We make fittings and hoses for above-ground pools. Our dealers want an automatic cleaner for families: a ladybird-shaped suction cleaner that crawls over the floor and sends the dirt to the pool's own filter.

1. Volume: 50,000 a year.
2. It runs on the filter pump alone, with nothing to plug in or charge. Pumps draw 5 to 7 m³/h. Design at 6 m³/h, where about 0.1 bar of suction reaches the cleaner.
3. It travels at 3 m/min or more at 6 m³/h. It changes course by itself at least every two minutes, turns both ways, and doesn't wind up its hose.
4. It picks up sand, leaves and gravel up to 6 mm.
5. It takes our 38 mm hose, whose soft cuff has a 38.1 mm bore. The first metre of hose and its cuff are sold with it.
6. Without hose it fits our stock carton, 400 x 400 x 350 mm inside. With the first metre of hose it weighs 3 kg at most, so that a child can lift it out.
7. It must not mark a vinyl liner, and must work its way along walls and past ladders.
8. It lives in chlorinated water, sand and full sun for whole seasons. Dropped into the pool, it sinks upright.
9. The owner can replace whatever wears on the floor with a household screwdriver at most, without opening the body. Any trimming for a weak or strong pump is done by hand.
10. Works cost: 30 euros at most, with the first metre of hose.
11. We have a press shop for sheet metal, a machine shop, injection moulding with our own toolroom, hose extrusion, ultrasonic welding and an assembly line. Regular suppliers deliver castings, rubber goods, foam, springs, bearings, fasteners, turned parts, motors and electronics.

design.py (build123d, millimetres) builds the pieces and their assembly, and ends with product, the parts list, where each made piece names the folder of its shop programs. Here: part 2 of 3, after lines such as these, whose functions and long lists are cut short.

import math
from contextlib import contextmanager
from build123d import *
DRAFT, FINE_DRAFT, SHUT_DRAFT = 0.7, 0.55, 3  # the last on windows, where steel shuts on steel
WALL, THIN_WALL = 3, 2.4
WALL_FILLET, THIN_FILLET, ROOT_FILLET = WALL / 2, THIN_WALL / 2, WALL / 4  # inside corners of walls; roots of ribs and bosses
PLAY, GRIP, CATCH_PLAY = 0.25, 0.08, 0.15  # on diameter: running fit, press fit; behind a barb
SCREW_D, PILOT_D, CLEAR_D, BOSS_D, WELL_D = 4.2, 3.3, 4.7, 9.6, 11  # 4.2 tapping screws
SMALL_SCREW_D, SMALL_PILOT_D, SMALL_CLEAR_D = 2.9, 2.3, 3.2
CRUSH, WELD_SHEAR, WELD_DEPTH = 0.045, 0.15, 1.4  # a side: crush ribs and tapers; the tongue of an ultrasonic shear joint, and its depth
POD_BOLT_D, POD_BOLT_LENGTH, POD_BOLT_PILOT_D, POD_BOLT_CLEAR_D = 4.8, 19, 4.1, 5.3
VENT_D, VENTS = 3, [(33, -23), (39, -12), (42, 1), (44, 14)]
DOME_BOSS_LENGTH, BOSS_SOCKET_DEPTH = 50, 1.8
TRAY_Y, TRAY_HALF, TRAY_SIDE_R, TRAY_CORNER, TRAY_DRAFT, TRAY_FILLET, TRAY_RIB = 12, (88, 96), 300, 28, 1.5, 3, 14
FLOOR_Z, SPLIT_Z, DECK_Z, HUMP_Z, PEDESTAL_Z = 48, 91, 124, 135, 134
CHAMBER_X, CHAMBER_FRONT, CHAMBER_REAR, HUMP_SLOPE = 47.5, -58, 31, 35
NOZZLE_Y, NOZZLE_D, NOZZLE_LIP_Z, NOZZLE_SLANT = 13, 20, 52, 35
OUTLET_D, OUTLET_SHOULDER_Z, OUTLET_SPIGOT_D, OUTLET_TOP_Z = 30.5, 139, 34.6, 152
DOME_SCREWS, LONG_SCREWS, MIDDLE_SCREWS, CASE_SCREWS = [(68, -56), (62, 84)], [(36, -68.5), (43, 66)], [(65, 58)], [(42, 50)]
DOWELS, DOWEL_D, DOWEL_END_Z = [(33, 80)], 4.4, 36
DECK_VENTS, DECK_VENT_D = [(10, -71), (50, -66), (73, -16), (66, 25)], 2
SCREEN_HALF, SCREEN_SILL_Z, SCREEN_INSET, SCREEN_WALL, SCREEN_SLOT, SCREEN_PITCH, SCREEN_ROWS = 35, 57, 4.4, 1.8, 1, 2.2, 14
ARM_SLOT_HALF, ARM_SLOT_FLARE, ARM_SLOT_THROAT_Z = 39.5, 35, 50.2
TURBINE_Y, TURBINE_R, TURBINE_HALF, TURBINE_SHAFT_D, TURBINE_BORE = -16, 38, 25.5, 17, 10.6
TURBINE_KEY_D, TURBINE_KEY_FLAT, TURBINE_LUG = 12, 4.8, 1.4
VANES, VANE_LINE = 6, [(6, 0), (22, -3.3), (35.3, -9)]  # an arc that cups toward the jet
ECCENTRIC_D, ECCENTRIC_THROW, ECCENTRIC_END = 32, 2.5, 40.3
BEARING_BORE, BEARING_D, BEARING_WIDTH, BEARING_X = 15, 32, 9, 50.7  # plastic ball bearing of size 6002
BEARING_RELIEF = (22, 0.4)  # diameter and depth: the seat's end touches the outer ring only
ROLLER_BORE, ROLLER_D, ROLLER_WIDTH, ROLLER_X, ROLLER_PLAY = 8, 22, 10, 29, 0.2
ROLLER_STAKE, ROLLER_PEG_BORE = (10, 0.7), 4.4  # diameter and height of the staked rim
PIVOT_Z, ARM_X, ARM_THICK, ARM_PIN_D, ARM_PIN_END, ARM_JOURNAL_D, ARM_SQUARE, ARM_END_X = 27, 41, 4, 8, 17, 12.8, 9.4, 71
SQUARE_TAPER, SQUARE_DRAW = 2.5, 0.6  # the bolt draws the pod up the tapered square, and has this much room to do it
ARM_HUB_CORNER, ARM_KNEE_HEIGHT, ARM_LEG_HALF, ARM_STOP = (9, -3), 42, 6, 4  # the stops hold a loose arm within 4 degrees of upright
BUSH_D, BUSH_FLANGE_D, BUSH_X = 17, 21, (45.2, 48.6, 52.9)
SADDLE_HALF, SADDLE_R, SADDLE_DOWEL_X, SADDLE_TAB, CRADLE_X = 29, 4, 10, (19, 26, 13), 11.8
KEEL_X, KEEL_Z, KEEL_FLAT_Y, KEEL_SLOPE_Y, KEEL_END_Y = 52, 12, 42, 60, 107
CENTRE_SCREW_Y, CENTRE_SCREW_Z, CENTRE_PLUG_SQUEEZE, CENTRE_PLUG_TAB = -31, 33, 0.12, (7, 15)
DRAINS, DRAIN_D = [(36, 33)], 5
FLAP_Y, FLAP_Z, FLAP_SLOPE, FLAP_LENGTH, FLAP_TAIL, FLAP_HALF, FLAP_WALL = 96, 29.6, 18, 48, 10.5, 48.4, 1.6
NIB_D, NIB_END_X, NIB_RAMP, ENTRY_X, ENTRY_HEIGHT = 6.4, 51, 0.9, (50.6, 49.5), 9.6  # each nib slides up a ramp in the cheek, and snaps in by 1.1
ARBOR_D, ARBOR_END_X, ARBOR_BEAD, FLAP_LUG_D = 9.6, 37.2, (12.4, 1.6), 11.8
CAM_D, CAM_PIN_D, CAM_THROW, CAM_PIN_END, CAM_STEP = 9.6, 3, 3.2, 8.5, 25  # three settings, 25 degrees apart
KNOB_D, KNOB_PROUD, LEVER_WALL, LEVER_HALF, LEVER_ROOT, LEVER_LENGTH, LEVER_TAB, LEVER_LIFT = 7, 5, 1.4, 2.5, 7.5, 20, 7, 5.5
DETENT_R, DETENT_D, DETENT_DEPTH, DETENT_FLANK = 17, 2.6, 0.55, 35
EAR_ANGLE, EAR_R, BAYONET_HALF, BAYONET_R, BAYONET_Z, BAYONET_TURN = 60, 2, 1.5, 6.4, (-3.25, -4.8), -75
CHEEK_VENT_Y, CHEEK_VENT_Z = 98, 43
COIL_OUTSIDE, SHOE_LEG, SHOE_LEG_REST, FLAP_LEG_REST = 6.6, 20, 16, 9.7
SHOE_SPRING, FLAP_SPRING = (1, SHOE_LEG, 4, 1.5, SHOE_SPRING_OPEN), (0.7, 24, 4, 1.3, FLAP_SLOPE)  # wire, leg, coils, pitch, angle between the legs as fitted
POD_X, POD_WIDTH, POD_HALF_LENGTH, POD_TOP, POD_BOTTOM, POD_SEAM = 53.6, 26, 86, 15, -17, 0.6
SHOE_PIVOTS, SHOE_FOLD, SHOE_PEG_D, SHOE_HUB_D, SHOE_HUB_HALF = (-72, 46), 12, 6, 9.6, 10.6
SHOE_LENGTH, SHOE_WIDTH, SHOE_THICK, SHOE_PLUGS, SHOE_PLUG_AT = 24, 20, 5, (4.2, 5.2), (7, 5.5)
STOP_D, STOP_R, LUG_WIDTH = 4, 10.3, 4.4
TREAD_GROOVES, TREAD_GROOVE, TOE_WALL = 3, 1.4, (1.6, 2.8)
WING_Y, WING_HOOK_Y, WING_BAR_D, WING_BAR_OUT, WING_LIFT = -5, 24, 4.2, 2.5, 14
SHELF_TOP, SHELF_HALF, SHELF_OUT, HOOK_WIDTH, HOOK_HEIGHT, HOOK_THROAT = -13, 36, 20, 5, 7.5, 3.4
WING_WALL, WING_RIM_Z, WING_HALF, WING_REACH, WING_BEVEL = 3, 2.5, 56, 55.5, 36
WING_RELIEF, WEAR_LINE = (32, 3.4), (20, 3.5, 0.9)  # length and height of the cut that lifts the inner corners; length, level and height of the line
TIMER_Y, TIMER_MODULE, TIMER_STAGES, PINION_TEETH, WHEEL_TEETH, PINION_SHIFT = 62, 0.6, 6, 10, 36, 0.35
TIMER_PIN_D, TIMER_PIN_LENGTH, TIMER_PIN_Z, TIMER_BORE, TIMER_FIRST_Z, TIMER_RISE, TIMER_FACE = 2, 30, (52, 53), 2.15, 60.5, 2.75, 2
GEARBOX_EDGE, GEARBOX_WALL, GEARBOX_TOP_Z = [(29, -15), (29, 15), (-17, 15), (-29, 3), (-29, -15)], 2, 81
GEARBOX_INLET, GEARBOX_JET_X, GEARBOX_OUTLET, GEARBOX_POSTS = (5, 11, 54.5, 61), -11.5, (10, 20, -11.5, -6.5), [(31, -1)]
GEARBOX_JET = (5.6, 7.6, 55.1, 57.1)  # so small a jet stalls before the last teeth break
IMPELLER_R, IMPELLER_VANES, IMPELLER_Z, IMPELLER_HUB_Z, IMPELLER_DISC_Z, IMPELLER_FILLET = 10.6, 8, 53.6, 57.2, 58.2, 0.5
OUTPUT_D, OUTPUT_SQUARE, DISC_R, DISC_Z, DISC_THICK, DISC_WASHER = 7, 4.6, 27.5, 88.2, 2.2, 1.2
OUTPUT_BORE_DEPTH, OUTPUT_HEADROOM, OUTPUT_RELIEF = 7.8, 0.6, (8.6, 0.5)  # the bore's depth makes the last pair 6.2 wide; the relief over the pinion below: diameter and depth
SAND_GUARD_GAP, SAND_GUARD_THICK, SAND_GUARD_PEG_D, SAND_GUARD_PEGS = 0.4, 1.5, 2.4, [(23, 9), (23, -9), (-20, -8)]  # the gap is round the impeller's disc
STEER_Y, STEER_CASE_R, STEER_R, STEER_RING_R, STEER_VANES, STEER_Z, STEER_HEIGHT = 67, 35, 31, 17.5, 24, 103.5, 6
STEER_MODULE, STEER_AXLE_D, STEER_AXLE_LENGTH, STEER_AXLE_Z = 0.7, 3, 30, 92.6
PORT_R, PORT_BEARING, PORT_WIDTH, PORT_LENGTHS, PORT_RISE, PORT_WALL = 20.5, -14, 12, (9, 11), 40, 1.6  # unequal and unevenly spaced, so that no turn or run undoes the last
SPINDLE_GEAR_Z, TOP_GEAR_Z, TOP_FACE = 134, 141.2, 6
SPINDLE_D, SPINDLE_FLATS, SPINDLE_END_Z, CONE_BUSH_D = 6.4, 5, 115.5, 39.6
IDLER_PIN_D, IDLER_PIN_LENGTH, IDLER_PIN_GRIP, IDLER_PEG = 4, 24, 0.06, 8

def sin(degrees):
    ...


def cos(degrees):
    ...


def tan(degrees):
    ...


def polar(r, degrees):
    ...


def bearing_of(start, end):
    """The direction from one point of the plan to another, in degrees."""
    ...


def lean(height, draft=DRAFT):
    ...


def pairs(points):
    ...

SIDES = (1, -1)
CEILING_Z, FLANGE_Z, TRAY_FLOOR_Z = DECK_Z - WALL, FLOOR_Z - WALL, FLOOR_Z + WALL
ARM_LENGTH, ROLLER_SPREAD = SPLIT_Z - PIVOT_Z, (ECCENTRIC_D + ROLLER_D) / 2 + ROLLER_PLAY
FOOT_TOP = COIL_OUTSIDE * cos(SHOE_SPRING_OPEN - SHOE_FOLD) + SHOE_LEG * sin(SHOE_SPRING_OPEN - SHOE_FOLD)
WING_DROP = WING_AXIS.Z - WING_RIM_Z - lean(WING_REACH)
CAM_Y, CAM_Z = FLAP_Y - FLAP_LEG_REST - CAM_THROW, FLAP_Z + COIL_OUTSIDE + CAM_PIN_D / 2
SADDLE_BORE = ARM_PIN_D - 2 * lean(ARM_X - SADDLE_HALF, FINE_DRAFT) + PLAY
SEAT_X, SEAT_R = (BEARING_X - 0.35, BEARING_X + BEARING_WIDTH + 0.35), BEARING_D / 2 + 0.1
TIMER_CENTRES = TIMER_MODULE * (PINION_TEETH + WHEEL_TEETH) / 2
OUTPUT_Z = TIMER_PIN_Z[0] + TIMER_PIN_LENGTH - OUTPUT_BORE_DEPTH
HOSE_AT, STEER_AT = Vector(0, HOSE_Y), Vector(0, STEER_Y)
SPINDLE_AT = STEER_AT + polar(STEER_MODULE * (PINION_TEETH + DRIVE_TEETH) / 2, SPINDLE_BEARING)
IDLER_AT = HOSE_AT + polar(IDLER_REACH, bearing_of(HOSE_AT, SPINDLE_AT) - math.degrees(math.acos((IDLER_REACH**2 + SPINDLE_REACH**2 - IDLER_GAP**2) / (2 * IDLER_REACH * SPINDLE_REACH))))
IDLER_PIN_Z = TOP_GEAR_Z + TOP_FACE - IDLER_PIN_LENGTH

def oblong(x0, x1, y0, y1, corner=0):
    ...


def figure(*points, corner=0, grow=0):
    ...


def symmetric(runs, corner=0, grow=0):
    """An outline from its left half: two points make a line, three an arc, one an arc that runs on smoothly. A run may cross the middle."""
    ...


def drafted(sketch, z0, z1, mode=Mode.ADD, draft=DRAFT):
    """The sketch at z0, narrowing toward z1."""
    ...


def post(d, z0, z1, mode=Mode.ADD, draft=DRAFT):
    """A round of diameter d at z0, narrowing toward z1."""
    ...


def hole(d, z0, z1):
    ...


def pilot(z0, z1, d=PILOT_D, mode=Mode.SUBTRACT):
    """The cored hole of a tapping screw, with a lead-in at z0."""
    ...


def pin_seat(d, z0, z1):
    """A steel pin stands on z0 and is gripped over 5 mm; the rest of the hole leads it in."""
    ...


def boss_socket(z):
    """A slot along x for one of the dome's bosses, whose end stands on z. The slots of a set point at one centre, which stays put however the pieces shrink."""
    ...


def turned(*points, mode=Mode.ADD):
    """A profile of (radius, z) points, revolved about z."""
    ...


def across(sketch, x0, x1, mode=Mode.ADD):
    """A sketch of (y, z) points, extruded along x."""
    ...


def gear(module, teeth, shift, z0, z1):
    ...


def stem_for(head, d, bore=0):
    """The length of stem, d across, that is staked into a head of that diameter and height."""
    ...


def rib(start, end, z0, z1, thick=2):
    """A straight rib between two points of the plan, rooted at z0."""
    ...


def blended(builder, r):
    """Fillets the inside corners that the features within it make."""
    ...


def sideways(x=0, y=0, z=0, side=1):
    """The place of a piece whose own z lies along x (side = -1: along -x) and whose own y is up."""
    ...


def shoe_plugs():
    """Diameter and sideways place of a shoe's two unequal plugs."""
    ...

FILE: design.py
def make_shoe_carrier():  # as folded to its stop, with the sole level
    foot, lug = -FOOT_TOP, LUG_WIDTH / 2
    with BuildPart() as carrier:
        for side in SIDES:
            post(SHOE_HUB_D + 0.2, 0, side * SHOE_HUB_HALF)
            drafted(oblong(-0.2 - TOE_WALL[0], SHOE_LENGTH, foot - THIN_WALL - TOE_WALL[1], foot + 0.03), 0, side * SHOE_HUB_HALF, draft=FINE_DRAFT)
        drafted(oblong(-0.2, SHOE_LENGTH + 5, foot - THIN_WALL - 5, foot - THIN_WALL), -SHOE_WIDTH, SHOE_WIDTH, Mode.SUBTRACT, draft=0)  # leaves a toe wall, which a reversed shoe hits
        drafted(figure((-4, 0), (-1, foot - 1), (SHOE_LENGTH - 3, foot - 1), (lug, 3), (lug, STOP_R + 1.5), (-lug, STOP_R + 1.5), (-lug, 2)), -1.4, 1.4, draft=0)
        for side in SIDES:
            post(SHOE_PEG_D + PLAY + 0.1, side * SHOE_HUB_HALF, 0, Mode.SUBTRACT)
        for d, aside in shoe_plugs():
            with Locations(Pos(SHOE_PLUG_AT[0], foot, aside) * Rot(90, 0, 0)):
                hole(d, -1, THIN_WALL)
    return carrier.part


def make_shoe():
    with BuildPart() as shoe:
        drafted(oblong(0, SHOE_LENGTH, -SHOE_WIDTH / 2, SHOE_WIDTH / 2, 2), 0, -SHOE_THICK)
        chamfer(shoe.faces().sort_by(Axis.Z)[0].edges(), 0.95)
        with Locations((SHOE_LENGTH / 2, 0)):  # the tread lets the water out from under the sole
            with GridLocations(SHOE_LENGTH / (TREAD_GROOVES + 1), 0, TREAD_GROOVES, 1):
                drafted(oblong(-TREAD_GROOVE / 2, TREAD_GROOVE / 2, -SHOE_WIDTH, SHOE_WIDTH), -SHOE_THICK, TREAD_GROOVE - SHOE_THICK, Mode.SUBTRACT, draft=5)
        for d, aside in shoe_plugs():
            with Locations((SHOE_PLUG_AT[0], -aside)):
                turned((0, 0), (d / 2, 0), (d / 2, THIN_WALL + 0.05), (d / 2 + 0.6, THIN_WALL + 0.05), (d / 2 + 0.6, THIN_WALL + 0.4), (d / 2 - 0.6, THIN_WALL + 1.8), (0, THIN_WALL + 1.8))
    return shoe.part


def torsion_spring(wire, leg, coils, pitch, opening):
    """One leg lies along x above the coil; the other leaves below it, opened by that angle."""
    held, free = spring_tips(wire, leg, coils, pitch, opening)
    with BuildPart() as spring:
        with BuildLine() as path:
            with BuildLine(mode=Mode.PRIVATE):
                coil = Pos(0, 0, held.Z) * Rot(0, 0, 90) * Helix(pitch, free.Z - held.Z, held.Y)
            add(coil)
            first = Line(held, coil @ 0)
            Line(coil @ 1, free)
        with BuildSketch(Plane(first @ 0, z_dir=first % 0)):
            Circle(wire / 2)
        sweep(path=path.wire())
    return spring.part


def spring_tips(wire, leg, coils, pitch, opening):
    r, half = COIL_OUTSIDE - wire / 2, pitch * (coils + (180 - opening) / 360) / 2
    return Vector(leg, r, -half), polar(r, 270 - opening) + polar(leg, -opening) + Vector(0, 0, half)


def make_shoe_spring():
    return torsion_spring(*SHOE_SPRING)


def make_flap_spring():
    return torsion_spring(*FLAP_SPRING)


def wing_edge(inset):
    """A D: straight along the pod, with two round corners and a bowed rim."""
    with BuildSketch() as sketch:
        with Locations((WING_REACH - 120, 0)):
            Circle(120)
        add(oblong(-30, WING_REACH + 5, -WING_HALF, WING_HALF), mode=Mode.INTERSECT)
        fillet(sketch.vertices().group_by(Axis.X)[-1], 28)
        if inset:
            offset(amount=-inset, kind=Kind.INTERSECTION)
    return sketch.sketch


def wing_hollow():
    with BuildPart() as hollow:
        drafted(wing_edge(WING_WALL - 0.5), -WING_DROP, -WING_BAR_D / 2, draft=WING_BEVEL)
    return hollow.part


def wing_relief():
    """The skirt rises toward the hinge, so that only the outer rim meets the floor."""
    with BuildPart() as relief:
        extrude(Plane.XZ * figure((0, -WING_DROP), (WING_RELIEF[0], -WING_DROP), (0, WING_RELIEF[1] - WING_DROP)), amount=WING_HALF + 5, both=True)
    return relief.part


def wing_slots(top=WING_WALL):  # for the hooks
    with BuildPart() as slots:
        with Locations(*((0, side * WING_HOOK_Y) for side in SIDES)):
            drafted(oblong(0, WING_BAR_D / 2 + WALL + 1.8, -HOOK_WIDTH / 2 - 0.4, HOOK_WIDTH / 2 + 0.4), top, -WING_BAR_D, draft=0)
    return slots.part


def make_wing():
    """Its origin is the middle of the bar that lies in the hooks."""
    under, rim = -WING_BAR_D / 2, -WING_DROP
    length, level, height = WEAR_LINE
    with BuildPart() as wear_line:
        drafted(wing_edge(lean(level - 1.5, WING_BEVEL) + 0.1), rim + level, rim + level + height, draft=0)
        drafted(oblong(0, WING_REACH, -length / 2, length / 2), rim, 0, Mode.INTERSECT, draft=0)
    with BuildPart() as wing:
        drafted(wing_edge(0), rim, rim + 1.5, draft=0)
        drafted(wing_edge(0), rim + 1.5, under + WING_WALL, draft=WING_BEVEL)
        add(wear_line.part)
        add(wing_hollow(), mode=Mode.SUBTRACT)
        add(wing_relief(), mode=Mode.SUBTRACT)
        drafted(oblong(-60, 0.2, -WING_HALF - 5, WING_HALF + 5), rim - 1, WING_WALL + 1, Mode.SUBTRACT, draft=0)
        add(wing_slots(), mode=Mode.SUBTRACT)
        with Locations(Rot(90, 0, 0)):  # hinge bar
            post(WING_BAR_D, -SHELF_HALF, SHELF_HALF, draft=0)
    return wing.part


# ---- Lower body, flaps and arms
def flap_place(end):
    """The front flap (end = -1) or the rear one: y runs down the flap toward the inlet."""
    return Pos(0, end * FLAP_Y, FLAP_Z) * Rot(0, 0, 90 + 90 * end) * Rot(-FLAP_SLOPE, 0, 0)


def flap_travel():
    """Degrees until a flap's lip meets the keel's slope."""
    slope = math.atan2(KEEL_SLOPE_Y - KEEL_FLAT_Y, FLANGE_Z - KEEL_Z)
    distance = (FLAP_Y - KEEL_FLAT_Y) * math.cos(slope) - (FLAP_Z - KEEL_Z) * math.sin(slope)
    meets = slope - math.acos(distance / math.hypot(FLAP_LENGTH, COIL_OUTSIDE))
    return math.floor(10 * (math.degrees(meets + math.atan2(COIL_OUTSIDE, FLAP_LENGTH)) + FLAP_SLOPE)) / 10


def cheek_holes():
    """Diameter, y and z of the holes through both cheeks of the keel: for the bushes, the flaps' nibs and the air above the flaps."""
    return [(BUSH_D + 0.1, TURBINE_Y, PIVOT_Z), *((NIB_D + PLAY, end * FLAP_Y, FLAP_Z) for end in SIDES), *((VENT_D, end * CHEEK_VENT_Y, CHEEK_VENT_Z) for end in SIDES)]


def adjuster_holes(grow=0):
    """In the left cheek, as (y, z): the adjuster's bore with the way in for its lug, and a hole that marks and holds each setting."""
    with BuildSketch() as sketch:
        with Locations((CAM_Y, CAM_Z)):
            Circle((CAM_D + PLAY) / 2 + grow)
            with PolarLocations(0, 1, BAYONET_TURN - 90):
                Rectangle(BAYONET_R + PLAY + grow, 2 * (BAYONET_HALF + PLAY + grow), align=(Align.MIN, Align.CENTER))
            with PolarLocations(DETENT_R, 3, -90 - CAM_STEP, 2 * CAM_STEP, endpoint=True):
                Circle(DETENT_D / 2 + grow)
    return sketch.sketch


def arm_stop_y(z):
    """How far from the pivot an arm's slanted edge lies at height z, when the arm leans on its stop."""
    hub, knee = (Vector(p).rotate(Axis.Z, -ARM_STOP) for p in (ARM_HUB_CORNER, (ROLLER_SPREAD + ARM_LEG_HALF, ARM_KNEE_HEIGHT)))
    return hub.X + (knee.X - hub.X) * (z - PIVOT_Z - hub.Y) / (knee.Y - hub.Y)


def make_lower_body():
    inner_x, lip_y = KEEL_X - WALL, KEEL_END_Y - THIN_WALL
    lip_z = [FLAP_Z + ((y - FLAP_Y) * sin(FLAP_SLOPE) - COIL_OUTSIDE) / cos(FLAP_SLOPE) for y in (lip_y, KEEL_END_Y + 1)]
    keel = [(KEEL_FLAT_Y, KEEL_Z), (KEEL_SLOPE_Y, FLANGE_Z)]
    with BuildPart() as flap_rooms:
        drafted(oblong(-inner_x - 0.1, inner_x + 0.1, -KEEL_END_Y - 5, KEEL_END_Y + 5), KEEL_Z, FLANGE_Z)
        room = [*keel, (lip_y - lean(18), FLANGE_Z), (lip_y, lip_z[0]), (KEEL_END_Y + 1, lip_z[1]), (KEEL_END_Y + 1, KEEL_Z)]
        with BuildSketch() as both_ends:
            add(figure(*room))
            mirror(about=Plane.YZ)
        across(both_ends.sketch, -KEEL_X, KEEL_X, Mode.INTERSECT)
    with BuildPart() as trough:
        drafted(oblong(-inner_x, inner_x, -KEEL_END_Y, KEEL_END_Y), FLOOR_Z, KEEL_Z + WALL)
        inside = [(y - WALL * 1.14, z) for y, z in (keel[0], (KEEL_SLOPE_Y + (KEEL_SLOPE_Y - KEEL_FLAT_Y) * WALL / (FLANGE_Z - KEEL_Z), FLOOR_Z))]
        across(figure(*inside, *((-y, z) for y, z in inside[::-1])), -KEEL_X, KEEL_X, Mode.INTERSECT)
    with BuildPart() as stops:  # of one arm, on a strip of cheek and floor
        stop_y = arm_stop_y(FLOOR_Z - 1) + 0.9
        drafted(oblong(ARM_X - WALL, inner_x + 1, -stop_y - WALL, stop_y + WALL), KEEL_Z + WALL - 1, FLOOR_Z, draft=0)
        drafted(oblong(-inner_x, inner_x, -KEEL_END_Y, KEEL_END_Y), FLOOR_Z, KEEL_Z + WALL, Mode.SUBTRACT)
        with blended(stops, ROOT_FILLET):
            for end in SIDES:
                rib((ARM_X - 1, end * stop_y), (inner_x + 0.5, end * stop_y), KEEL_Z + WALL, FLOOR_Z - 1, THIN_WALL)
    with BuildPart() as body:
        drafted(oblong(-KEEL_X, KEEL_X, -KEEL_END_Y, KEEL_END_Y), FLOOR_Z, KEEL_Z)
        cheek = [[(0, KEEL_Z), (KEEL_SLOPE_Y, KEEL_Z)], [(KEEL_SLOPE_Y, KEEL_Z), (FLAP_Y + 3, FLAP_Z - 9)], [(FLAP_Y + 3, FLAP_Z - 9), (KEEL_END_Y - 2, FLAP_Z - 5.5), (KEEL_END_Y + 0.5, FLAP_Z + 1)],
                 [(KEEL_END_Y + 0.5, FLAP_Z + 1), (KEEL_END_Y + 0.5, FLOOR_Z)], [(KEEL_END_Y + 0.5, FLOOR_Z), (0, FLOOR_Z)]]
        across(symmetric(cheek), -KEEL_X - 1, KEEL_X + 1, Mode.INTERSECT)
        with blended(body, WALL_FILLET):
            add(flap_rooms.part, mode=Mode.SUBTRACT)
            add(trough.part, mode=Mode.SUBTRACT)
            with Locations((0, NOZZLE_Y)):  # inlet
                post(NOZZLE_D + 2 * WALL + 1, KEEL_Z, FLOOR_Z)
        with blended(body, ROOT_FILLET):
            with Locations((0, CENTRE_SCREW_Y)):
                post(WELL_D + 2 * THIN_WALL, KEEL_Z, CENTRE_SCREW_Z)
            with Locations((0, TURBINE_Y)):  # cradle of the saddle, with a fork at each end against yaw
                rib((-CRADLE_X, 0), (CRADLE_X, 0), KEEL_Z + WALL, PIVOT_Z - 2.5)
                for side in SIDES:
                    rib((side * CRADLE_X, -SADDLE_R - THIN_WALL), (side * CRADLE_X, SADDLE_R + THIN_WALL), KEEL_Z + WALL, PIVOT_Z - 0.8, THIN_WALL)
                post(BOSS_D - 2, KEEL_Z + WALL, PIVOT_Z - 2.5)
        with Locations((0, TURBINE_Y)):
            add([stops.part, stops.part.mirror(Plane.YZ)])
        with Locations((0, NOZZLE_Y)):
            post(NOZZLE_D + 2 * lean(FLOOR_Z - KEEL_Z), KEEL_Z, FLOOR_Z, Mode.SUBTRACT)
            post(NOZZLE_D + 5, KEEL_Z, KEEL_Z + 2.5, Mode.SUBTRACT, draft=45)
        with Locations((0, CENTRE_SCREW_Y)):
            post(WELL_D, KEEL_Z, CENTRE_SCREW_Z - WALL, Mode.SUBTRACT)
            hole(CLEAR_D, KEEL_Z, CENTRE_SCREW_Z)
        with Locations(*pairs(DRAINS)):  # sand and water leave the trough here
            hole(DRAIN_D, KEEL_Z, KEEL_Z + WALL)
        with Locations((0, TURBINE_Y)):
            post(SMALL_PILOT_D + 0.2, PIVOT_Z, KEEL_Z + 1.6, Mode.SUBTRACT, FINE_DRAFT)
        with Locations(sideways(0, TURBINE_Y, PIVOT_Z)):
            hole(2 * SADDLE_R, -14, 14)
        with Locations((-ARBOR_END_X - 5, FLAP_LEG_REST - FLAP_Y)):  # ledge for the front flap's spring
            drafted(oblong(ARBOR_END_X + 6 - KEEL_X, 0, -1.1, 1.1), FLANGE_Z, FLAP_Z + COIL_OUTSIDE)
        mouth_x = ENTRY_X[0] + 2 * (ENTRY_X[0] - ENTRY_X[1]) / ENTRY_HEIGHT
        entry = figure((inner_x - 1, FLAP_Z), (ENTRY_X[1], FLAP_Z), (mouth_x, FLAP_Z - ENTRY_HEIGHT - 2), (inner_x - 1, FLAP_Z - ENTRY_HEIGHT - 2))
        with Locations(*(Pos(0, end * FLAP_Y) * Rot(0, 0, 90 - 90 * side) for end in SIDES for side in SIDES)):  # ramps that lead the flaps' nibs in
            add(extrude(Plane.XZ * entry, amount=NIB_D / 2 + 0.6, both=True, mode=Mode.PRIVATE), mode=Mode.SUBTRACT)
        with Locations(*pairs(LONG_SCREWS + DOWELS)):
            hole(CLEAR_D, FLANGE_Z, FLOOR_Z)
        for d, y, z in cheek_holes():
            with Locations(*(sideways(0, y, z, side) for side in SIDES)):
                hole(d, inner_x - 1, KEEL_X)
        across(adjuster_holes(), inner_x - 1, KEEL_X, Mode.SUBTRACT)
    return body.part


def make_centre_plug():
    """A soft cap whose two ribs are squeezed in the well. Its pull tab overhangs the keel's edge."""
    r, (width, length) = WELL_D / 2 - 0.2, CENTRE_PLUG_TAB
    ribs = [point for z in (1.8, 4.2) for point in ((r, z - 0.5), (WELL_D / 2 - lean(z) + CENTRE_PLUG_SQUEEZE, z), (r, z + 1))]
    with BuildPart() as plug:
        turned((0, -1.5), (r + 1.6, -1.5), (r + 2.2, 0), (r, 0), *ribs, (r - 0.5, 7), (r - 1.3, 7), (r - 1.5, 0), (0, 0))
        drafted(oblong(-width / 2, width / 2, -length, 0, 3), 0, -1.5, draft=5)
    return plug.part


def make_flap():
    """The thin plate bows until the nibs spring into their holes in the keel. The free spring is pushed over a bead, which keeps it on."""
    top, lug_x, lug_r, (bead_d, bead) = -COIL_OUTSIDE, FLAP_HALF - FLAP_WALL - 0.2, FLAP_LUG_D / 2, ARBOR_BEAD
    with BuildPart() as flap:
        drafted(oblong(-FLAP_HALF, FLAP_HALF, -FLAP_TAIL, FLAP_LENGTH, 1.5), top, top - FLAP_WALL, draft=0)
        drafted(oblong(-lug_x, 1 - ARBOR_END_X, -bead_d / 2 - 0.6, bead_d / 2 + 0.6), top, top - FLAP_WALL, Mode.SUBTRACT, draft=0)  # the mould reaches the arbor through here
        with BuildPart() as lugs:
            for side in SIDES:
                drafted(oblong(side * lug_x, side * FLAP_HALF, -10, 25), top, ARBOR_D, draft=FINE_DRAFT)
            with BuildSketch() as outline:
                Circle(lug_r)
                add(figure((-lug_r - 0.3, top), (20, top), polar(lug_r - 0.05, 55), polar(lug_r - 0.05, 175)))
            across(outline.sketch, -FLAP_HALF, FLAP_HALF, Mode.INTERSECT)
        with Locations(*(sideways(side=side) for side in SIDES)):
            post(NIB_D, lug_x + 1, NIB_END_X, draft=0)
            across(figure((0, NIB_END_X), (NIB_D, NIB_END_X), (NIB_D, NIB_END_X - 2 * NIB_RAMP)), -NIB_D, NIB_D, Mode.SUBTRACT)
        with Locations(sideways(side=-1)):  # arbor of the spring
            post(ARBOR_D, ARBOR_END_X + bead, lug_x + 1, draft=0)
            turned((0, ARBOR_END_X), (ARBOR_D / 2, ARBOR_END_X), (bead_d / 2, ARBOR_END_X + bead - 0.5), (bead_d / 2, ARBOR_END_X + bead), (0, ARBOR_END_X + bead))
        with Locations(*(sideways(side=side) for side in SIDES)):
            post(NIB_D - 2.8, NIB_END_X, lug_x + 0.8, Mode.SUBTRACT)
        with Locations(sideways(side=-1)):
            post(NIB_D - 2.8, NIB_END_X, ARBOR_END_X + 2, Mode.SUBTRACT)
    return flap.part


def bayonet_window():
    """The steel that forms the back of the adjuster's lug reaches through its head."""
    with BuildPart() as window:
        drafted(oblong(-BAYONET_HALF - 0.5, BAYONET_HALF + 0.5, -BAYONET_R - 0.5, 0), LEVER_WALL, BAYONET_Z[0], draft=SHUT_DRAFT)
        hole(CAM_D, LEVER_WALL, BAYONET_Z[0])
    return window.part


def make_flap_adjuster():
    """The spring's leg lies under its eccentric pin. It goes in as a bayonet; its springy lever clicks into the cheek, and two ears stop it on the middle body."""
    ear_reach = (FLOOR_Z - CAM_Z - EAR_R) / cos(EAR_ANGLE - CAM_STEP)
    ears, gap = [polar(ear_reach, 90 + side * EAR_ANGLE) for side in SIDES], lean(FLOOR_Z - CAM_Z + DETENT_R)
    with BuildSketch() as head:
        Circle(LEVER_ROOT)
        for ear in ears:
            with Locations(ear / 2):
                SlotCenterToCenter(ear_reach, 2 * EAR_R, rotation=bearing_of(Vector(), ear))
        add(figure((-2 * LEVER_HALF, 0), (-LEVER_HALF, -LEVER_LENGTH), (LEVER_HALF, -LEVER_LENGTH), (2 * LEVER_HALF, 0), corner=1.5))
    with BuildPart() as adjuster:
        drafted(head.sketch, 0, LEVER_WALL, draft=0)
        add(bayonet_window(), mode=Mode.SUBTRACT)
        turned((0, 0), (CAM_D / 2, 0), (CAM_D / 2, BAYONET_Z[1]), (0, BAYONET_Z[1]))
        drafted(oblong(-BAYONET_HALF, BAYONET_HALF, -BAYONET_R, 0), *BAYONET_Z, draft=0)
        with Locations((CAM_THROW, 0)):
            post(CAM_PIN_D, BAYONET_Z[1], -CAM_PIN_END, draft=0)
        with Locations((0, -DETENT_R)):
            post(DETENT_D - 0.04 + 2 * gap / tan(DETENT_FLANK), 0, -gap - DETENT_DEPTH, draft=90 - DETENT_FLANK)
        drafted(oblong(-0.9, 0.9, 0.5 - LEVER_LENGTH, 3 - DETENT_R, 0.6), LEVER_WALL, LEVER_WALL + LEVER_TAB)  # for the thumb, under the ring's edge
        post(KNOB_D, LEVER_WALL, KNOB_PROUD)
        post(3.2, BAYONET_Z[1], KNOB_PROUD - 3.2, Mode.SUBTRACT, FINE_DRAFT)
        drafted(oblong(-0.6, 0.6, -KNOB_D / 2 - 0.5, KNOB_D / 2 + 0.5), KNOB_PROUD, KNOB_PROUD - 1.6, Mode.SUBTRACT, draft=0)
    return adjuster.part


def make_arm(staked=True):
    """Its z points outward from the plate's inner face, its y up to the rollers, whose hollow pegs are staked hot."""
    shoulder, square = ROLLER_X + ROLLER_WIDTH - ARM_X, ARM_SQUARE / 2
    peg_end, stem_d = shoulder - ROLLER_WIDTH, ROLLER_BORE + GRIP - 2 * lean(ROLLER_WIDTH)
    journal_end, end = POD_X - SQUARE_DRAW - ARM_X, ARM_END_X - ARM_X
    leg = [ARM_HUB_CORNER, (ROLLER_SPREAD + ARM_LEG_HALF, ARM_KNEE_HEIGHT), (ROLLER_SPREAD + ARM_LEG_HALF, ARM_LENGTH), (ROLLER_SPREAD - ARM_LEG_HALF, ARM_LENGTH), (ROLLER_SPREAD - 9, 39)]
    with BuildPart() as arm:
        with BuildSketch():
            add(figure(*leg, *((-x, y) for x, y in leg[::-1])))
            Circle(9.6)
            with Locations(*pairs([(ROLLER_SPREAD, ARM_LENGTH)])):
                Circle(6.5)
            add(figure((0, 14), (10, 31), (-10, 31), corner=1.5), mode=Mode.SUBTRACT)
        extrude(amount=ARM_THICK)
        with Locations(*pairs([(ROLLER_SPREAD, ARM_LENGTH)])):
            post(ROLLER_BORE + 3.2, 0, shoulder, draft=2)
            post(ROLLER_BORE + GRIP, shoulder, peg_end)
            post(ROLLER_PEG_BORE + 2 * lean(ARM_THICK - peg_end), ARM_THICK, peg_end, Mode.SUBTRACT)
            rim_d, rim = ROLLER_STAKE if staked else (stem_d, stem_for(ROLLER_STAKE, stem_d, ROLLER_PEG_BORE))
            post(rim_d, peg_end, peg_end - rim)
            hole(ROLLER_PEG_BORE, peg_end, peg_end - rim)
        post(ARM_PIN_D, 0, ARM_PIN_END - ARM_X, draft=FINE_DRAFT)
        post(3.8, ARM_PIN_END - ARM_X, 0.5, Mode.SUBTRACT, FINE_DRAFT)
        post(ARM_JOURNAL_D, ARM_THICK, journal_end)
        drafted(oblong(-square, square, -square, square, 1), journal_end, end, draft=SQUARE_TAPER)
        pilot(end, ARM_THICK - 1, POD_BOLT_PILOT_D)
    return arm.part


def make_arm_bush():
    flange, end = BUSH_X[1] - BUSH_X[0], BUSH_X[2] - BUSH_X[0]
    r = (ARM_JOURNAL_D + PLAY) / 2
    with BuildPart() as bush:
        turned((r + 0.5, 0), (BUSH_FLANGE_D / 2 - 0.1, 0), (BUSH_FLANGE_D / 2, flange), (BUSH_D / 2, flange), (BUSH_D / 2 - 0.05, end - 0.5), (BUSH_D / 2 - 0.5, end), (r - lean(end), end), (r, 0.5))
    return bush.part


def half_bearings():
    """Half of the two seats for the arms' inner pins; they rise from the pins' axis."""
    with BuildPart() as half:
        with Locations(*(sideways(side=side) for side in SIDES)):
            post(SADDLE_BORE + 2 * THIN_WALL, ARM_PIN_END - 0.5 - THIN_WALL, SADDLE_HALF + 1, draft=0)
        drafted(oblong(-SADDLE_HALF, SADDLE_HALF, -10, 10), 0, 10, Mode.INTERSECT, draft=1)
        drafted(oblong(-ARM_PIN_END + THIN_WALL, ARM_PIN_END - THIN_WALL, -10, 10), 10, 0, Mode.SUBTRACT, draft=2)
        with Locations(*(sideways(side=side) for side in SIDES)):
            turned((0, ARM_PIN_END - 0.5), (SADDLE_BORE / 2, ARM_PIN_END - 0.3), (SADDLE_BORE / 2, SADDLE_HALF + 1), (0, SADDLE_HALF + 1), mode=Mode.SUBTRACT)
    return half.part


def make_saddle():
    """Held by its tab, it is laid on the pins and swung under them, into its cradle."""
    with BuildPart() as saddle:
        with Locations(sideways()):
            post(2 * SADDLE_R, 1 - ARM_PIN_END, ARM_PIN_END - 1, draft=0)
        split(bisect_by=Plane.XY, keep=Keep.BOTTOM)
        add(half_bearings().mirror(Plane.XY))
        drafted(oblong(*SADDLE_TAB[:2], SADDLE_BORE / 2 + 1, SADDLE_TAB[2]), 0, -2)
        hole(SMALL_CLEAR_D, 0, -SADDLE_R)
        with Locations(*pairs([(SADDLE_DOWEL_X, 0)])):
            hole(3.2, 0, -2.5)
    return saddle.part


def make_keeper():
    with BuildPart() as keeper:
        drafted(oblong(1 - ARM_PIN_END, ARM_PIN_END - 1, -5.6, 5.6), 0, THIN_WALL, draft=0)
        add(half_bearings())
        hole(SMALL_CLEAR_D, 0, THIN_WALL)
        with Locations(*pairs([(SADDLE_DOWEL_X, 0)])):
            post(3, 0, -2.2, draft=5)
    return keeper.part


# ---- Main turbine and middle bodies
def turbine_half(side):
    """One disc with half the length of the vanes, its eccentric and its end of the shaft. The halves are welded at z = 0."""
    disc, outside, shoulder, end = (side * z for z in (TURBINE_HALF - THIN_WALL, TURBINE_HALF, BEARING_X, BEARING_X + BEARING_WIDTH))
    eccentric_at = Vector(0, side * ECCENTRIC_THROW)  # the two eccentrics stand half a turn apart
    with BuildPart() as half:
        post(2 * (TURBINE_R + WALL), outside, disc, draft=0)
        with BuildSketch(mode=Mode.PRIVATE) as vane:
            SlotArc(Edge.make_three_point_arc(*VANE_LINE), THIN_WALL + 0.2)
        with blended(half, THIN_FILLET):
            post(TURBINE_SHAFT_D - 0.6, disc, 0, draft=FINE_DRAFT)
            with PolarLocations(0, VANES):
                drafted(vane.sketch, disc, 0, draft=FINE_DRAFT)
            with Locations(eccentric_at):
                post(ECCENTRIC_D + 0.1, outside, side * ECCENTRIC_END, draft=FINE_DRAFT)
        with blended(half, ROOT_FILLET):
            with Locations(eccentric_at):
                post(ECCENTRIC_D - 4.2, side * ECCENTRIC_END, outside, Mode.SUBTRACT, FINE_DRAFT)
            for angle in (-50, 50):
                rib((0, 0), eccentric_at + polar(ECCENTRIC_D / 2 - 1.2, side * 90 + angle), outside, side * ECCENTRIC_END, 1.6)
            post(TURBINE_SHAFT_D + 0.4, outside, shoulder, draft=FINE_DRAFT)
        post(2 * TURBINE_R, 0, end, Mode.INTERSECT, draft=0)  # the rim cuts the fillets at the vanes' tips
        post(BEARING_BORE - 0.05, shoulder, end, draft=FINE_DRAFT)
        with PolarLocations(BEARING_BORE / 2 + CRUSH - 1, 8):  # straight ribs that the bearing crushes
            post(2, shoulder, end - side, draft=0)
    return half.part


def turbine_key(grow):
    """A D-shaped spigot that clocks one half to the other. It is their shear joint, and the horn reaches it down the bore."""
    with BuildSketch() as sketch:
        Circle(TURBINE_KEY_D / 2 + grow)
        add(oblong(-TURBINE_KEY_D, TURBINE_KEY_D, TURBINE_KEY_FLAT + grow, TURBINE_KEY_D), mode=Mode.SUBTRACT)
    return sketch.sketch


def make_left_turbine_half():
    end = BEARING_X + BEARING_WIDTH
    with BuildPart() as half:
        add(turbine_half(1))
        post(BEARING_BORE - 1.2, end, end + TURBINE_LUG)  # lug: a reversed rotor will not seat
        post(TURBINE_BORE, end + TURBINE_LUG, 1.2, Mode.SUBTRACT, FINE_DRAFT)
        drafted(turbine_key(WELD_SHEAR), 0, -WELD_DEPTH, draft=0)
        drafted(turbine_key(-0.05), -WELD_DEPTH, -WELD_DEPTH - 0.5, draft=30)
    return half.part


def make_right_turbine_half():
    floor = -WELD_DEPTH - 0.7
    with BuildPart() as half:
        add(turbine_half(-1))
        post(TURBINE_BORE, -BEARING_X - BEARING_WIDTH, floor - 2, Mode.SUBTRACT, FINE_DRAFT)
        drafted(turbine_key(0), 0, floor, Mode.SUBTRACT, draft=0)
    return half.part


def tray_edge(grow):
    """The middle bodies' outline where they meet: four bowed sides with round corners."""
    with BuildSketch() as sketch:
        add(oblong(-TRAY_SIDE_R / 2, TRAY_SIDE_R / 2, -TRAY_SIDE_R / 2, TRAY_SIDE_R / 2))
        for angle, half in zip(range(0, 360, 90), TRAY_HALF * 2):
            with Locations(Pos(Vector(0, TRAY_Y) + polar(half - TRAY_SIDE_R, angle)) * Rot(0, 0, angle + 180)):
                Circle(TRAY_SIDE_R + grow, mode=Mode.INTERSECT)
        fillet(sketch.vertices(), TRAY_CORNER + grow)
    return sketch.sketch

def chamber_edge(grow, corner=0):
    return oblong(-CHAMBER_X - grow, CHAMBER_X + grow, CHAMBER_FRONT - grow, CHAMBER_REAR + grow, corner)


def tray_block(outer_z):
    """A middle body as a solid, from the split to outer_z."""
    with BuildPart() as block:
        drafted(tray_edge(0), SPLIT_Z, outer_z, draft=TRAY_DRAFT)
        fillet(block.faces().sort_by(Axis.Z)[-1 if outer_z > SPLIT_Z else 0].edges(), TRAY_FILLET)
    return block.part


def hollow_tray(inner_z):
    """Hollows a middle body from the split to inner_z, and leaves half the turbine chamber with a block for each bearing."""
    wall = THIN_WALL + lean(inner_z - SPLIT_Z)
    block_x, block_half = SEAT_X[1] + wall, SEAT_R + 0.6 + wall
    drafted(tray_edge(-WALL), SPLIT_Z, inner_z, Mode.SUBTRACT, TRAY_DRAFT)
    drafted(chamber_edge(wall, WALL_FILLET + THIN_WALL), inner_z, SPLIT_Z)
    drafted(oblong(-block_x, block_x, TURBINE_Y - block_half, TURBINE_Y + block_half, WALL_FILLET + THIN_WALL), inner_z, SPLIT_Z)
    drafted(chamber_edge(0), SPLIT_Z, inner_z, Mode.SUBTRACT)


def tray_ribs(inner_z):
    """They tie the chamber and the bearing blocks to the tray's wall."""
    end_z = inner_z + math.copysign(TRAY_RIB, SPLIT_Z - inner_z)
    for x in (-20, 0, 20):
        rib((x, CHAMBER_FRONT - 1), (x, TRAY_Y - TRAY_HALF[1] + WALL), inner_z, end_z)
    for x, y in pairs([(SEAT_X[1] + 1.5, TURBINE_Y - 12), (SEAT_X[1] + 1.5, TURBINE_Y + 12)]):
        rib((x, y), (math.copysign(TRAY_HALF[0] - 3 - (y - TRAY_Y) ** 2 / (2 * TRAY_SIDE_R), x), y), inner_z, end_z)


def bearing_seats(outer_z):
    """Cuts half of each bearing seat into a middle body."""
    way = math.copysign(1, outer_z - SPLIT_Z)
    with BuildPart() as seat:
        drafted(oblong(*SEAT_X, TURBINE_Y - 20, TURBINE_Y + 20), SPLIT_Z, SPLIT_Z + way * 20)
        with Locations(sideways(0, TURBINE_Y, SPLIT_Z)):
            post(2 * SEAT_R, *SEAT_X, Mode.INTERSECT, draft=0)
            with PolarLocations(BEARING_D / 2 - CRUSH + 1.5, 4, 45):  # ribs that clamp the outer ring
                hole(3, *SEAT_X)
            post(TURBINE_SHAFT_D + 7, CHAMBER_X - 1, SEAT_X[0] + 1, draft=0)
            post(BEARING_RELIEF[0], SEAT_X[1] - 1, SEAT_X[1] + BEARING_RELIEF[1], draft=0)
    with BuildPart() as pocket:  # cores the seat out from behind
        drafted(oblong(SEAT_X[0] - 0.3, SEAT_X[1] + 0.3, TURBINE_Y - SEAT_R - 1, TURBINE_Y + SEAT_R + 1, WALL_FILLET), outer_z, SPLIT_Z + way * 10.5)
        with Locations(sideways(0, TURBINE_Y, SPLIT_Z)):
            post(2 * (SEAT_R + WALL), CHAMBER_X, SEAT_X[1] + 5, Mode.SUBTRACT, draft=0)
    for cut in (seat.part, pocket.part):
        add([cut, cut.mirror(Plane.YZ)], mode=Mode.SUBTRACT)
    with Locations(sideways(0, TURBINE_Y, SPLIT_Z)):  # notch for the turbine's lug
        hole(BEARING_BORE + 0.5, SEAT_X[1] - 1, SEAT_X[1] + TURBINE_LUG)


def make_upper_middle_body():
    screw_bosses = ((LONG_SCREWS + MIDDLE_SCREWS, SPLIT_Z), (CASE_SCREWS, SPLIT_Z + THIN_WALL))
    pedestals = [Pos(at) * Rot(0, 0, bearing_of(HOSE_AT, at)) for at in map(Vector, pairs(DOME_SCREWS))]
    with BuildPart() as lip:
        drafted(tray_edge(1.6), SPLIT_Z - 3, SPLIT_Z + 2)
        drafted(tray_edge(0.25), SPLIT_Z - 3, SPLIT_Z, Mode.SUBTRACT)
        drafted(tray_edge(-1), SPLIT_Z, SPLIT_Z + 2, Mode.SUBTRACT)
    with BuildPart() as hump:  # over the turbine, with the outlet
        drafted(chamber_edge(8), CEILING_Z, DECK_Z, draft=0)
        with blended(hump, WALL_FILLET):
            drafted(chamber_edge(1), DECK_Z, HUMP_Z, draft=HUMP_SLOPE)
            fillet(hump.edges().filter_by_position(Axis.Z, DECK_Z + 1, HUMP_Z), WALL_FILLET + WALL)
        with blended(hump, THIN_FILLET), Locations(HOSE_AT):
            post(OUTLET_D + 2 * WALL + 2, DECK_Z, OUTLET_SHOULDER_Z)
    with BuildPart() as body:
        add(tray_block(DECK_Z))
        with blended(body, ROOT_FILLET):
            with Locations(*pedestals):
                post(WELL_D + 2 * THIN_WALL - 1, DECK_Z, PEDESTAL_Z + BOSS_SOCKET_DEPTH)
            rib(SPINDLE_AT, IDLER_AT, DECK_Z, DECK_Z + 7)
            for x, y in pairs([DOME_SCREWS[1]]):
                rib(HOSE_AT + polar(OUTLET_D / 2 + 2, bearing_of(HOSE_AT, Vector(x, y))), (x * 0.86, y * 0.88), DECK_Z, DECK_Z + 7)
            for at, d in ((SPINDLE_AT, SPINDLE_D), (IDLER_AT, IDLER_PIN_D)):
                with Locations(at):
                    post(d + 2 * WALL, DECK_Z, SPINDLE_GEAR_Z - 0.1)
        add(hump.part)
        with blended(body, WALL_FILLET):
            hollow_tray(CEILING_Z)
            drafted(chamber_edge(-lean(CEILING_Z - SPLIT_Z)), CEILING_Z, HUMP_Z - WALL, Mode.SUBTRACT, HUMP_SLOPE)
        with blended(body, ROOT_FILLET):
            tray_ribs(CEILING_Z)
            for places, z in screw_bosses:
                with Locations(*pairs(places)):
                    post(BOSS_D, CEILING_Z, z)
        add(lip.part)
        bearing_seats(DECK_Z)
        with Locations(HOSE_AT):
            post(OUTLET_SPIGOT_D, OUTLET_SHOULDER_Z, OUTLET_TOP_Z, draft=FINE_DRAFT)
            post(OUTLET_D, CEILING_Z, OUTLET_TOP_Z, Mode.SUBTRACT, FINE_DRAFT)
        drafted(oblong(-STEER_CASE_R - 0.2, STEER_CASE_R + 0.2, CHAMBER_REAR - 2, CHAMBER_REAR + 6), SPLIT_Z, CEILING_Z, Mode.SUBTRACT, FINE_DRAFT)  # the steering case closes this gap
        for places, z in screw_bosses:
            with Locations(*pairs(places)):
                pilot(z, CEILING_Z)
        with Locations(*pedestals):
            post(WELL_D - 1, CEILING_Z, PEDESTAL_Z - WALL, Mode.SUBTRACT)
            boss_socket(PEDESTAL_Z)
        with Locations(*pairs(DECK_VENTS)):  # air leaves here
            hole(DECK_VENT_D, CEILING_Z, DECK_Z)
        with Locations(STEER_AT):  # holds the steering axle's upper end
            post(7, DECK_Z, DECK_Z + 1)
            hole(STEER_AXLE_D + 0.1, CEILING_Z, STEER_AXLE_Z + STEER_AXLE_LENGTH + 0.4)
            post(STEER_AXLE_D + 1.1, CEILING_Z, CEILING_Z + 0.6, Mode.SUBTRACT, draft=45)
        with Locations(SPINDLE_AT):
            post(SPINDLE_D + PLAY, SPINDLE_GEAR_Z, CEILING_Z, Mode.SUBTRACT, FINE_DRAFT)
        with Locations(IDLER_AT):
            hole(IDLER_PIN_D - IDLER_PIN_GRIP, IDLER_PIN_Z, SPINDLE_GEAR_Z)
            post(IDLER_PIN_D + 1, SPINDLE_GEAR_Z, SPINDLE_GEAR_Z - 0.6, Mode.SUBTRACT, draft=45)
    return body.part


def screen_band(half, inner, outer):
    """A strip along the inside of the rear wall."""
    with BuildSketch() as sketch:
        with Locations((0, TRAY_Y + TRAY_HALF[1] - TRAY_SIDE_R)):
            Circle(TRAY_SIDE_R - outer)
            Circle(TRAY_SIDE_R - inner, mode=Mode.SUBTRACT)
        add(oblong(-half, half, 0, TRAY_SIDE_R), mode=Mode.INTERSECT)
    return sketch.sketch


def screen_opening():
    rear = TRAY_Y + TRAY_HALF[1]
    with BuildPart() as opening:
        drafted(oblong(-SCREEN_HALF + 3, SCREEN_HALF - 3, rear - 20, rear + 20), SPLIT_Z, SCREEN_SILL_Z, draft=SHUT_DRAFT)
    return opening.part


def gearbox_edge(grow):
    return figure(*GEARBOX_EDGE, corner=4, grow=grow)


def arm_slot(side, grow):
    return oblong(side * (ROLLER_X - 1.6 - grow), side * (CHAMBER_X - 1.3 + grow), TURBINE_Y - ARM_SLOT_HALF - grow, TURBINE_Y + ARM_SLOT_HALF + grow, 2 + grow)


def make_lower_middle_body():
    nozzle_r = NOZZLE_D / 2 + WALL
    with BuildPart() as nozzle:
        post(2 * nozzle_r, FLOOR_Z, SPLIT_Z)
        split(bisect_by=Plane(Pos(0, -nozzle_r, NOZZLE_LIP_Z) * Rot(NOZZLE_SLANT, 0, 0)), keep=Keep.BOTTOM)
    with BuildPart() as body:
        add(tray_block(FLOOR_Z))
        with blended(body, WALL_FILLET):
            hollow_tray(TRAY_FLOOR_Z)
        with blended(body, ROOT_FILLET):
            drafted(screen_band(SCREEN_HALF + 2.6, SCREEN_INSET + SCREEN_WALL + 2.7, 2), TRAY_FLOOR_Z, SPLIT_Z, draft=FINE_DRAFT)  # guides of the screen
            tray_ribs(TRAY_FLOOR_Z)
            with Locations((0, NOZZLE_Y)):
                add(nozzle.part)
            with Locations((0, TIMER_Y)):  # pocket of the gearbox
                drafted(gearbox_edge(1.8), TRAY_FLOOR_Z, TRAY_FLOOR_Z + 4)
            for places, d in ((LONG_SCREWS, BOSS_D + 0.8), (MIDDLE_SCREWS, WELL_D + 2 * THIN_WALL)):
                with Locations(*pairs(places)):
                    post(d, TRAY_FLOOR_Z, SPLIT_Z)
            with Locations((0, CENTRE_SCREW_Y)):
                post(BOSS_D - 0.4, FLOOR_Z, CENTRE_SCREW_Z)
        bearing_seats(FLOOR_Z)
        with Locations((0, NOZZLE_Y)):
            post(NOZZLE_D + 2 * lean(SPLIT_Z - FLOOR_Z, FINE_DRAFT), SPLIT_Z, FLOOR_Z, Mode.SUBTRACT, FINE_DRAFT)
        for side in SIDES:  # the arms reach up through these, led in by a flare
            drafted(arm_slot(side, 0), FLOOR_Z, TRAY_FLOOR_Z + WALL_FILLET, Mode.SUBTRACT, draft=0)
            drafted(arm_slot(side, lean(ARM_SLOT_THROAT_Z - FLOOR_Z, ARM_SLOT_FLARE)), FLOOR_Z, ARM_SLOT_THROAT_Z, Mode.SUBTRACT, ARM_SLOT_FLARE)
        drafted(screen_band(SCREEN_HALF + 0.5, SCREEN_INSET + SCREEN_WALL + 0.45, SCREEN_INSET - 0.45), SPLIT_Z, TRAY_FLOOR_Z, Mode.SUBTRACT, FINE_DRAFT)
        add(screen_opening(), mode=Mode.SUBTRACT)
        with Locations((0, TIMER_Y)):  # the gearbox's seat, and its way out into the suction
            drafted(gearbox_edge(-0.15), TRAY_FLOOR_Z + 4, TRAY_FLOOR_Z, Mode.SUBTRACT)
            drafted(oblong(*GEARBOX_OUTLET, 1), FLOOR_Z, TRAY_FLOOR_Z, Mode.SUBTRACT, draft=0)
        with Locations(*pairs(LONG_SCREWS)):
            post(CLEAR_D + 2 * lean(SPLIT_Z - FLOOR_Z, FINE_DRAFT), FLOOR_Z, SPLIT_Z, Mode.SUBTRACT, FINE_DRAFT)
        with Locations(*pairs(MIDDLE_SCREWS)):
            post(WELL_D, FLOOR_Z, SPLIT_Z - WALL, Mode.SUBTRACT)
            hole(CLEAR_D, SPLIT_Z - WALL, SPLIT_Z)
        with Locations(*pairs(DOWELS)):  # they locate the lower body
            post(DOWEL_D, FLOOR_Z, DOWEL_END_Z)
        with Locations((0, CENTRE_SCREW_Y)):
            pilot(CENTRE_SCREW_Z, FLOOR_Z)
    return body.part


def make_screen():
    """Its top flange lies under the upper middle body's wall, which keeps it down and shuts the gap."""
    top, rear = SPLIT_Z - 0.2, TRAY_Y + TRAY_HALF[1]
    with BuildPart() as screen:
        drafted(screen_band(SCREEN_HALF, SCREEN_INSET + SCREEN_WALL, SCREEN_INSET), TRAY_FLOOR_Z, top, draft=0)
        with BuildPart() as flange:
            drafted(screen_band(SCREEN_HALF - 3.3, SCREEN_INSET + 1, 0.6), top - SCREEN_WALL, top, draft=0)
            across(figure((rear - 10, top), (rear, top - lean(10)), (rear, top - SCREEN_WALL + lean(10)), (rear - 10, top - SCREEN_WALL)), -SCREEN_HALF, SCREEN_HALF, Mode.INTERSECT)
        with Locations((0, rear - 5, (SCREEN_SILL_Z + top - SCREEN_WALL) / 2)):
            with Locations(*(Pos(16 * (column - 1.5), 0, SCREEN_PITCH * (row - (SCREEN_ROWS - 1) / 2)) for column in range(4) for row in range(SCREEN_ROWS))):
                Box(14, 12, SCREEN_SLOT, mode=Mode.SUBTRACT)
    return screen.part


# ---- Timer gearbox. Its pieces stand about the output's axis
def timer_wheel_z(stage):
    return TIMER_FIRST_Z + TIMER_RISE * stage


def make_gearbox_case():
    floor = TRAY_FLOOR_Z + GEARBOX_WALL
    y0, y1, z0, z1 = GEARBOX_INLET
    with BuildPart() as room:
        drafted(gearbox_edge(-GEARBOX_WALL), GEARBOX_TOP_Z, floor)
        drafted(oblong(-30, GEARBOX_JET_X, y0 - 1.6, 16), floor, z1 + 1.5, Mode.SUBTRACT)  # duct that aims the water at the vanes
    with BuildPart() as case:
        drafted(gearbox_edge(0), GEARBOX_TOP_Z, TRAY_FLOOR_Z)
        with blended(case, GEARBOX_WALL / 2):
            add(room.part, mode=Mode.SUBTRACT)
        for x, top, pin_z in ((0, IMPELLER_HUB_Z, TIMER_PIN_Z[0]), (TIMER_CENTRES, TIMER_FIRST_Z, TIMER_PIN_Z[1])):
            with Locations((x, 0)):
                post(5, floor, top - 0.1)
                pin_seat(TIMER_PIN_D, pin_z, top)
        with Locations(*SAND_GUARD_PEGS):  # the sand guard stands on these, pressed onto their pegs
            post(4.4, floor, IMPELLER_DISC_Z)
            post(SAND_GUARD_PEG_D, IMPELLER_DISC_Z, IMPELLER_DISC_Z + SAND_GUARD_THICK - 0.1, draft=FINE_DRAFT)
        add(gearbox_inlet(), mode=Mode.SUBTRACT)
        drafted(oblong(*GEARBOX_OUTLET, 1), TRAY_FLOOR_Z, floor, Mode.SUBTRACT, draft=0)
    return case.part


def gearbox_inlet():
    with BuildPart() as inlet:
        with Locations(sideways()):
            drafted(oblong(*GEARBOX_INLET), -29, GEARBOX_JET_X - 1.4, draft=FINE_DRAFT)
            drafted(oblong(*GEARBOX_JET), GEARBOX_JET_X - 1.4, GEARBOX_JET_X + 0.2, draft=FINE_DRAFT)
    return inlet.part


def make_gearbox_lid():
    top, boss = GEARBOX_WALL, DISC_Z - DISC_WASHER - GEARBOX_TOP_Z
    pin_end = TIMER_PIN_Z[1] + TIMER_PIN_LENGTH - GEARBOX_TOP_Z
    with BuildPart() as lid:
        drafted(gearbox_edge(0), 0, top, draft=0)
        for x, y in GEARBOX_POSTS:
            drafted(oblong(-x - 2.5, x + 2.5, y - 3.5, y + 3.5, 1.5), 0, top, draft=0)
        drafted(gearbox_edge(-GEARBOX_WALL - 0.1), 0, -1.2, draft=0)
        drafted(gearbox_edge(-GEARBOX_WALL - 1.2), -1.2, 0, Mode.SUBTRACT, draft=0)
        with Locations(*pairs(GEARBOX_POSTS)):  # they end just under the steering case, so the lid can't lift off
            post(3.6, top, SPLIT_Z - 0.3 - GEARBOX_TOP_Z, draft=2)
        post(OUTPUT_D + 5, top, boss)
        post(OUTPUT_D + PLAY, 0, boss, Mode.SUBTRACT)
        with Locations((TIMER_CENTRES, 0)):
            post(5, top, pin_end + 1.6, draft=2)
            hole(TIMER_BORE - 0.05, 0, pin_end + 0.3)
    return lid.part


def make_sand_guard():
    """A plate level with the impeller's disc, which keeps the stream below away from the gears."""
    duct_x, duct_y = GEARBOX_JET_X + 0.15, GEARBOX_INLET[0] - 1.75
    with BuildPart() as guard:
        with BuildSketch():
            add(gearbox_edge(-GEARBOX_WALL - 0.5))
            add(figure((-30, duct_y), (duct_x, duct_y), (duct_x, 12), (duct_x + 4, 16), (-30, 16)), mode=Mode.SUBTRACT)  # clears the duct and its fillet
            Circle(IMPELLER_R + SAND_GUARD_GAP, mode=Mode.SUBTRACT)
            add(oblong(0, TIMER_CENTRES, -1.4, 1.4), mode=Mode.SUBTRACT)  # leaves no thin web beside the pin's post
            with Locations((TIMER_CENTRES, 0)):
                Circle(2.6, mode=Mode.SUBTRACT)
            with Locations(*SAND_GUARD_PEGS):
                Circle((SAND_GUARD_PEG_D - GRIP) / 2, mode=Mode.SUBTRACT)
        extrude(amount=SAND_GUARD_THICK)
    return guard.part


def make_impeller():
    top = TIMER_FIRST_Z - TIMER_RISE + TIMER_FACE
    with BuildPart() as impeller:
        post(2 * (IMPELLER_R + 1), IMPELLER_DISC_Z, top, draft=0)
        with blended(impeller, IMPELLER_FILLET):
            with PolarLocations(0, IMPELLER_VANES):
                drafted(oblong(3.8, IMPELLER_R - 0.1, -0.65, 0.65), IMPELLER_DISC_Z, IMPELLER_Z, draft=FINE_DRAFT)
            post(5.2, IMPELLER_DISC_Z, IMPELLER_HUB_Z)
        post(2 * IMPELLER_R, IMPELLER_Z, top, Mode.INTERSECT, draft=0)  # the rim cuts the fillets at the vanes' tips
        gear(TIMER_MODULE, PINION_TEETH, PINION_SHIFT, top, timer_wheel_z(1) - 0.1)
        hole(TIMER_BORE, IMPELLER_HUB_Z, timer_wheel_z(1))
    return impeller.part


def make_timer_gear(top=2 * TIMER_RISE - 0.1):
    with BuildPart() as wheel:
        gear(TIMER_MODULE, WHEEL_TEETH, -PINION_SHIFT, 0, TIMER_FACE)
        gear(TIMER_MODULE, PINION_TEETH, PINION_SHIFT, TIMER_FACE, top)
        hole(TIMER_BORE, 0, top + 0.1)
    return wheel.part


def make_last_timer_gear():
    """Its long pinion turns the output gear, where the teeth carry most."""
    return make_timer_gear(GEARBOX_TOP_Z - 0.2 - timer_wheel_z(TIMER_STAGES - 2))


def make_output_gear():
    """Suction pulls its peg into the gearbox. It stands on the end of its steel pin, clear of the gears below, which keeps that thrust off the impeller."""
    half, (relief_d, relief) = OUTPUT_SQUARE / 2, OUTPUT_RELIEF
    face, top = (z - OUTPUT_HEADROOM - OUTPUT_Z for z in (GEARBOX_TOP_Z, SPLIT_Z))
    with BuildPart() as wheel:
        gear(TIMER_MODULE, WHEEL_TEETH, -PINION_SHIFT, 0, face)
        post(TIMER_MODULE * WHEEL_TEETH - 6, face, THIN_WALL, Mode.SUBTRACT)  # leaves a rim and a web, so that the wide wheel doesn't sink
        post(OUTPUT_D, TIMER_FACE, DISC_Z - OUTPUT_Z)
        drafted(oblong(-half, half, -half, half), DISC_Z - OUTPUT_Z, top, draft=0)
        post(relief_d, 0, relief, Mode.SUBTRACT)
        hole(TIMER_BORE, 0, OUTPUT_BORE_DEPTH)
        hole(TIMER_BORE, OUTPUT_BORE_DEPTH + 2, top)
    return wheel.part


def make_timer_washer():
    with BuildPart() as washer:
        post(OUTPUT_D + 6, 0, DISC_WASHER - 0.1, draft=0)
        hole(OUTPUT_D + PLAY, 0, 2)
    return washer.part


def make_valve_disc():
    """Three quarters of a disc; the open quarter looks along x. It floats on the square, and suction draws it up against the ports."""
    half = (OUTPUT_SQUARE + PLAY) / 2
    with BuildPart() as disc:
        with BuildSketch():
            Circle(DISC_R)
            add(figure((0, 0), (DISC_R + 5, DISC_R + 5), (DISC_R + 5, -DISC_R - 5)), mode=Mode.SUBTRACT)
            Circle(5.5)
            Rectangle(2 * half, 2 * half, mode=Mode.SUBTRACT)
        extrude(amount=DISC_THICK)
    return disc.part


# ---- Steering
def case_edge(grow):
    """The steering case: flat in front, round behind."""
    r = STEER_CASE_R + grow
    front = CHAMBER_REAR - grow
    return symmetric([[(0, front), (r, front)], [(r, front), (r, STEER_Y)], [(r, STEER_Y), STEER_AT + polar(r, 45), (0, STEER_Y + r)]])


def ports():
    """Place and length of two sloping ducts, which aim the water round the turbine in opposite senses. Each runs along its own x, with the disc's rim."""
    bearings = (PORT_BEARING, 180 - PORT_BEARING)
    return [(Pos(Vector(0, TIMER_Y) + polar(PORT_R, bearing)) * Rot(0, 0, bearing + 90 * side), length) for bearing, side, length in zip(bearings, SIDES, PORT_LENGTHS)]


def port_wedge(length, x0, x1, wider, root_z, keep, lift):
    """A block from root_z, cut by the slope of the duct's roof, lifted so far."""
    half, top = PORT_WIDTH / 2 + wider, STEER_Z - 0.5
    with BuildPart() as wedge:
        drafted(oblong(x0, x1, -half, half), root_z, top if root_z < top else SPLIT_Z, draft=1)
        split(bisect_by=Plane(Pos(-length / 2, 0, SPLIT_Z + 0.8 + lift) * Rot(0, -PORT_RISE, 0)), keep=keep)
    return wedge.part


def port_entry(length):
    """Its end leans, for there the halves of the mould shut on each other."""
    with BuildPart() as entry:
        add(port_wedge(length, -length / 2, length / 2 + 1, 0, SPLIT_Z - 1, Keep.BOTTOM, 0))
        split(bisect_by=Plane(Pos(length / 2, 0, SPLIT_Z) * Rot(0, 90 - SHUT_DRAFT, 0)), keep=Keep.BOTTOM)
    return entry.part
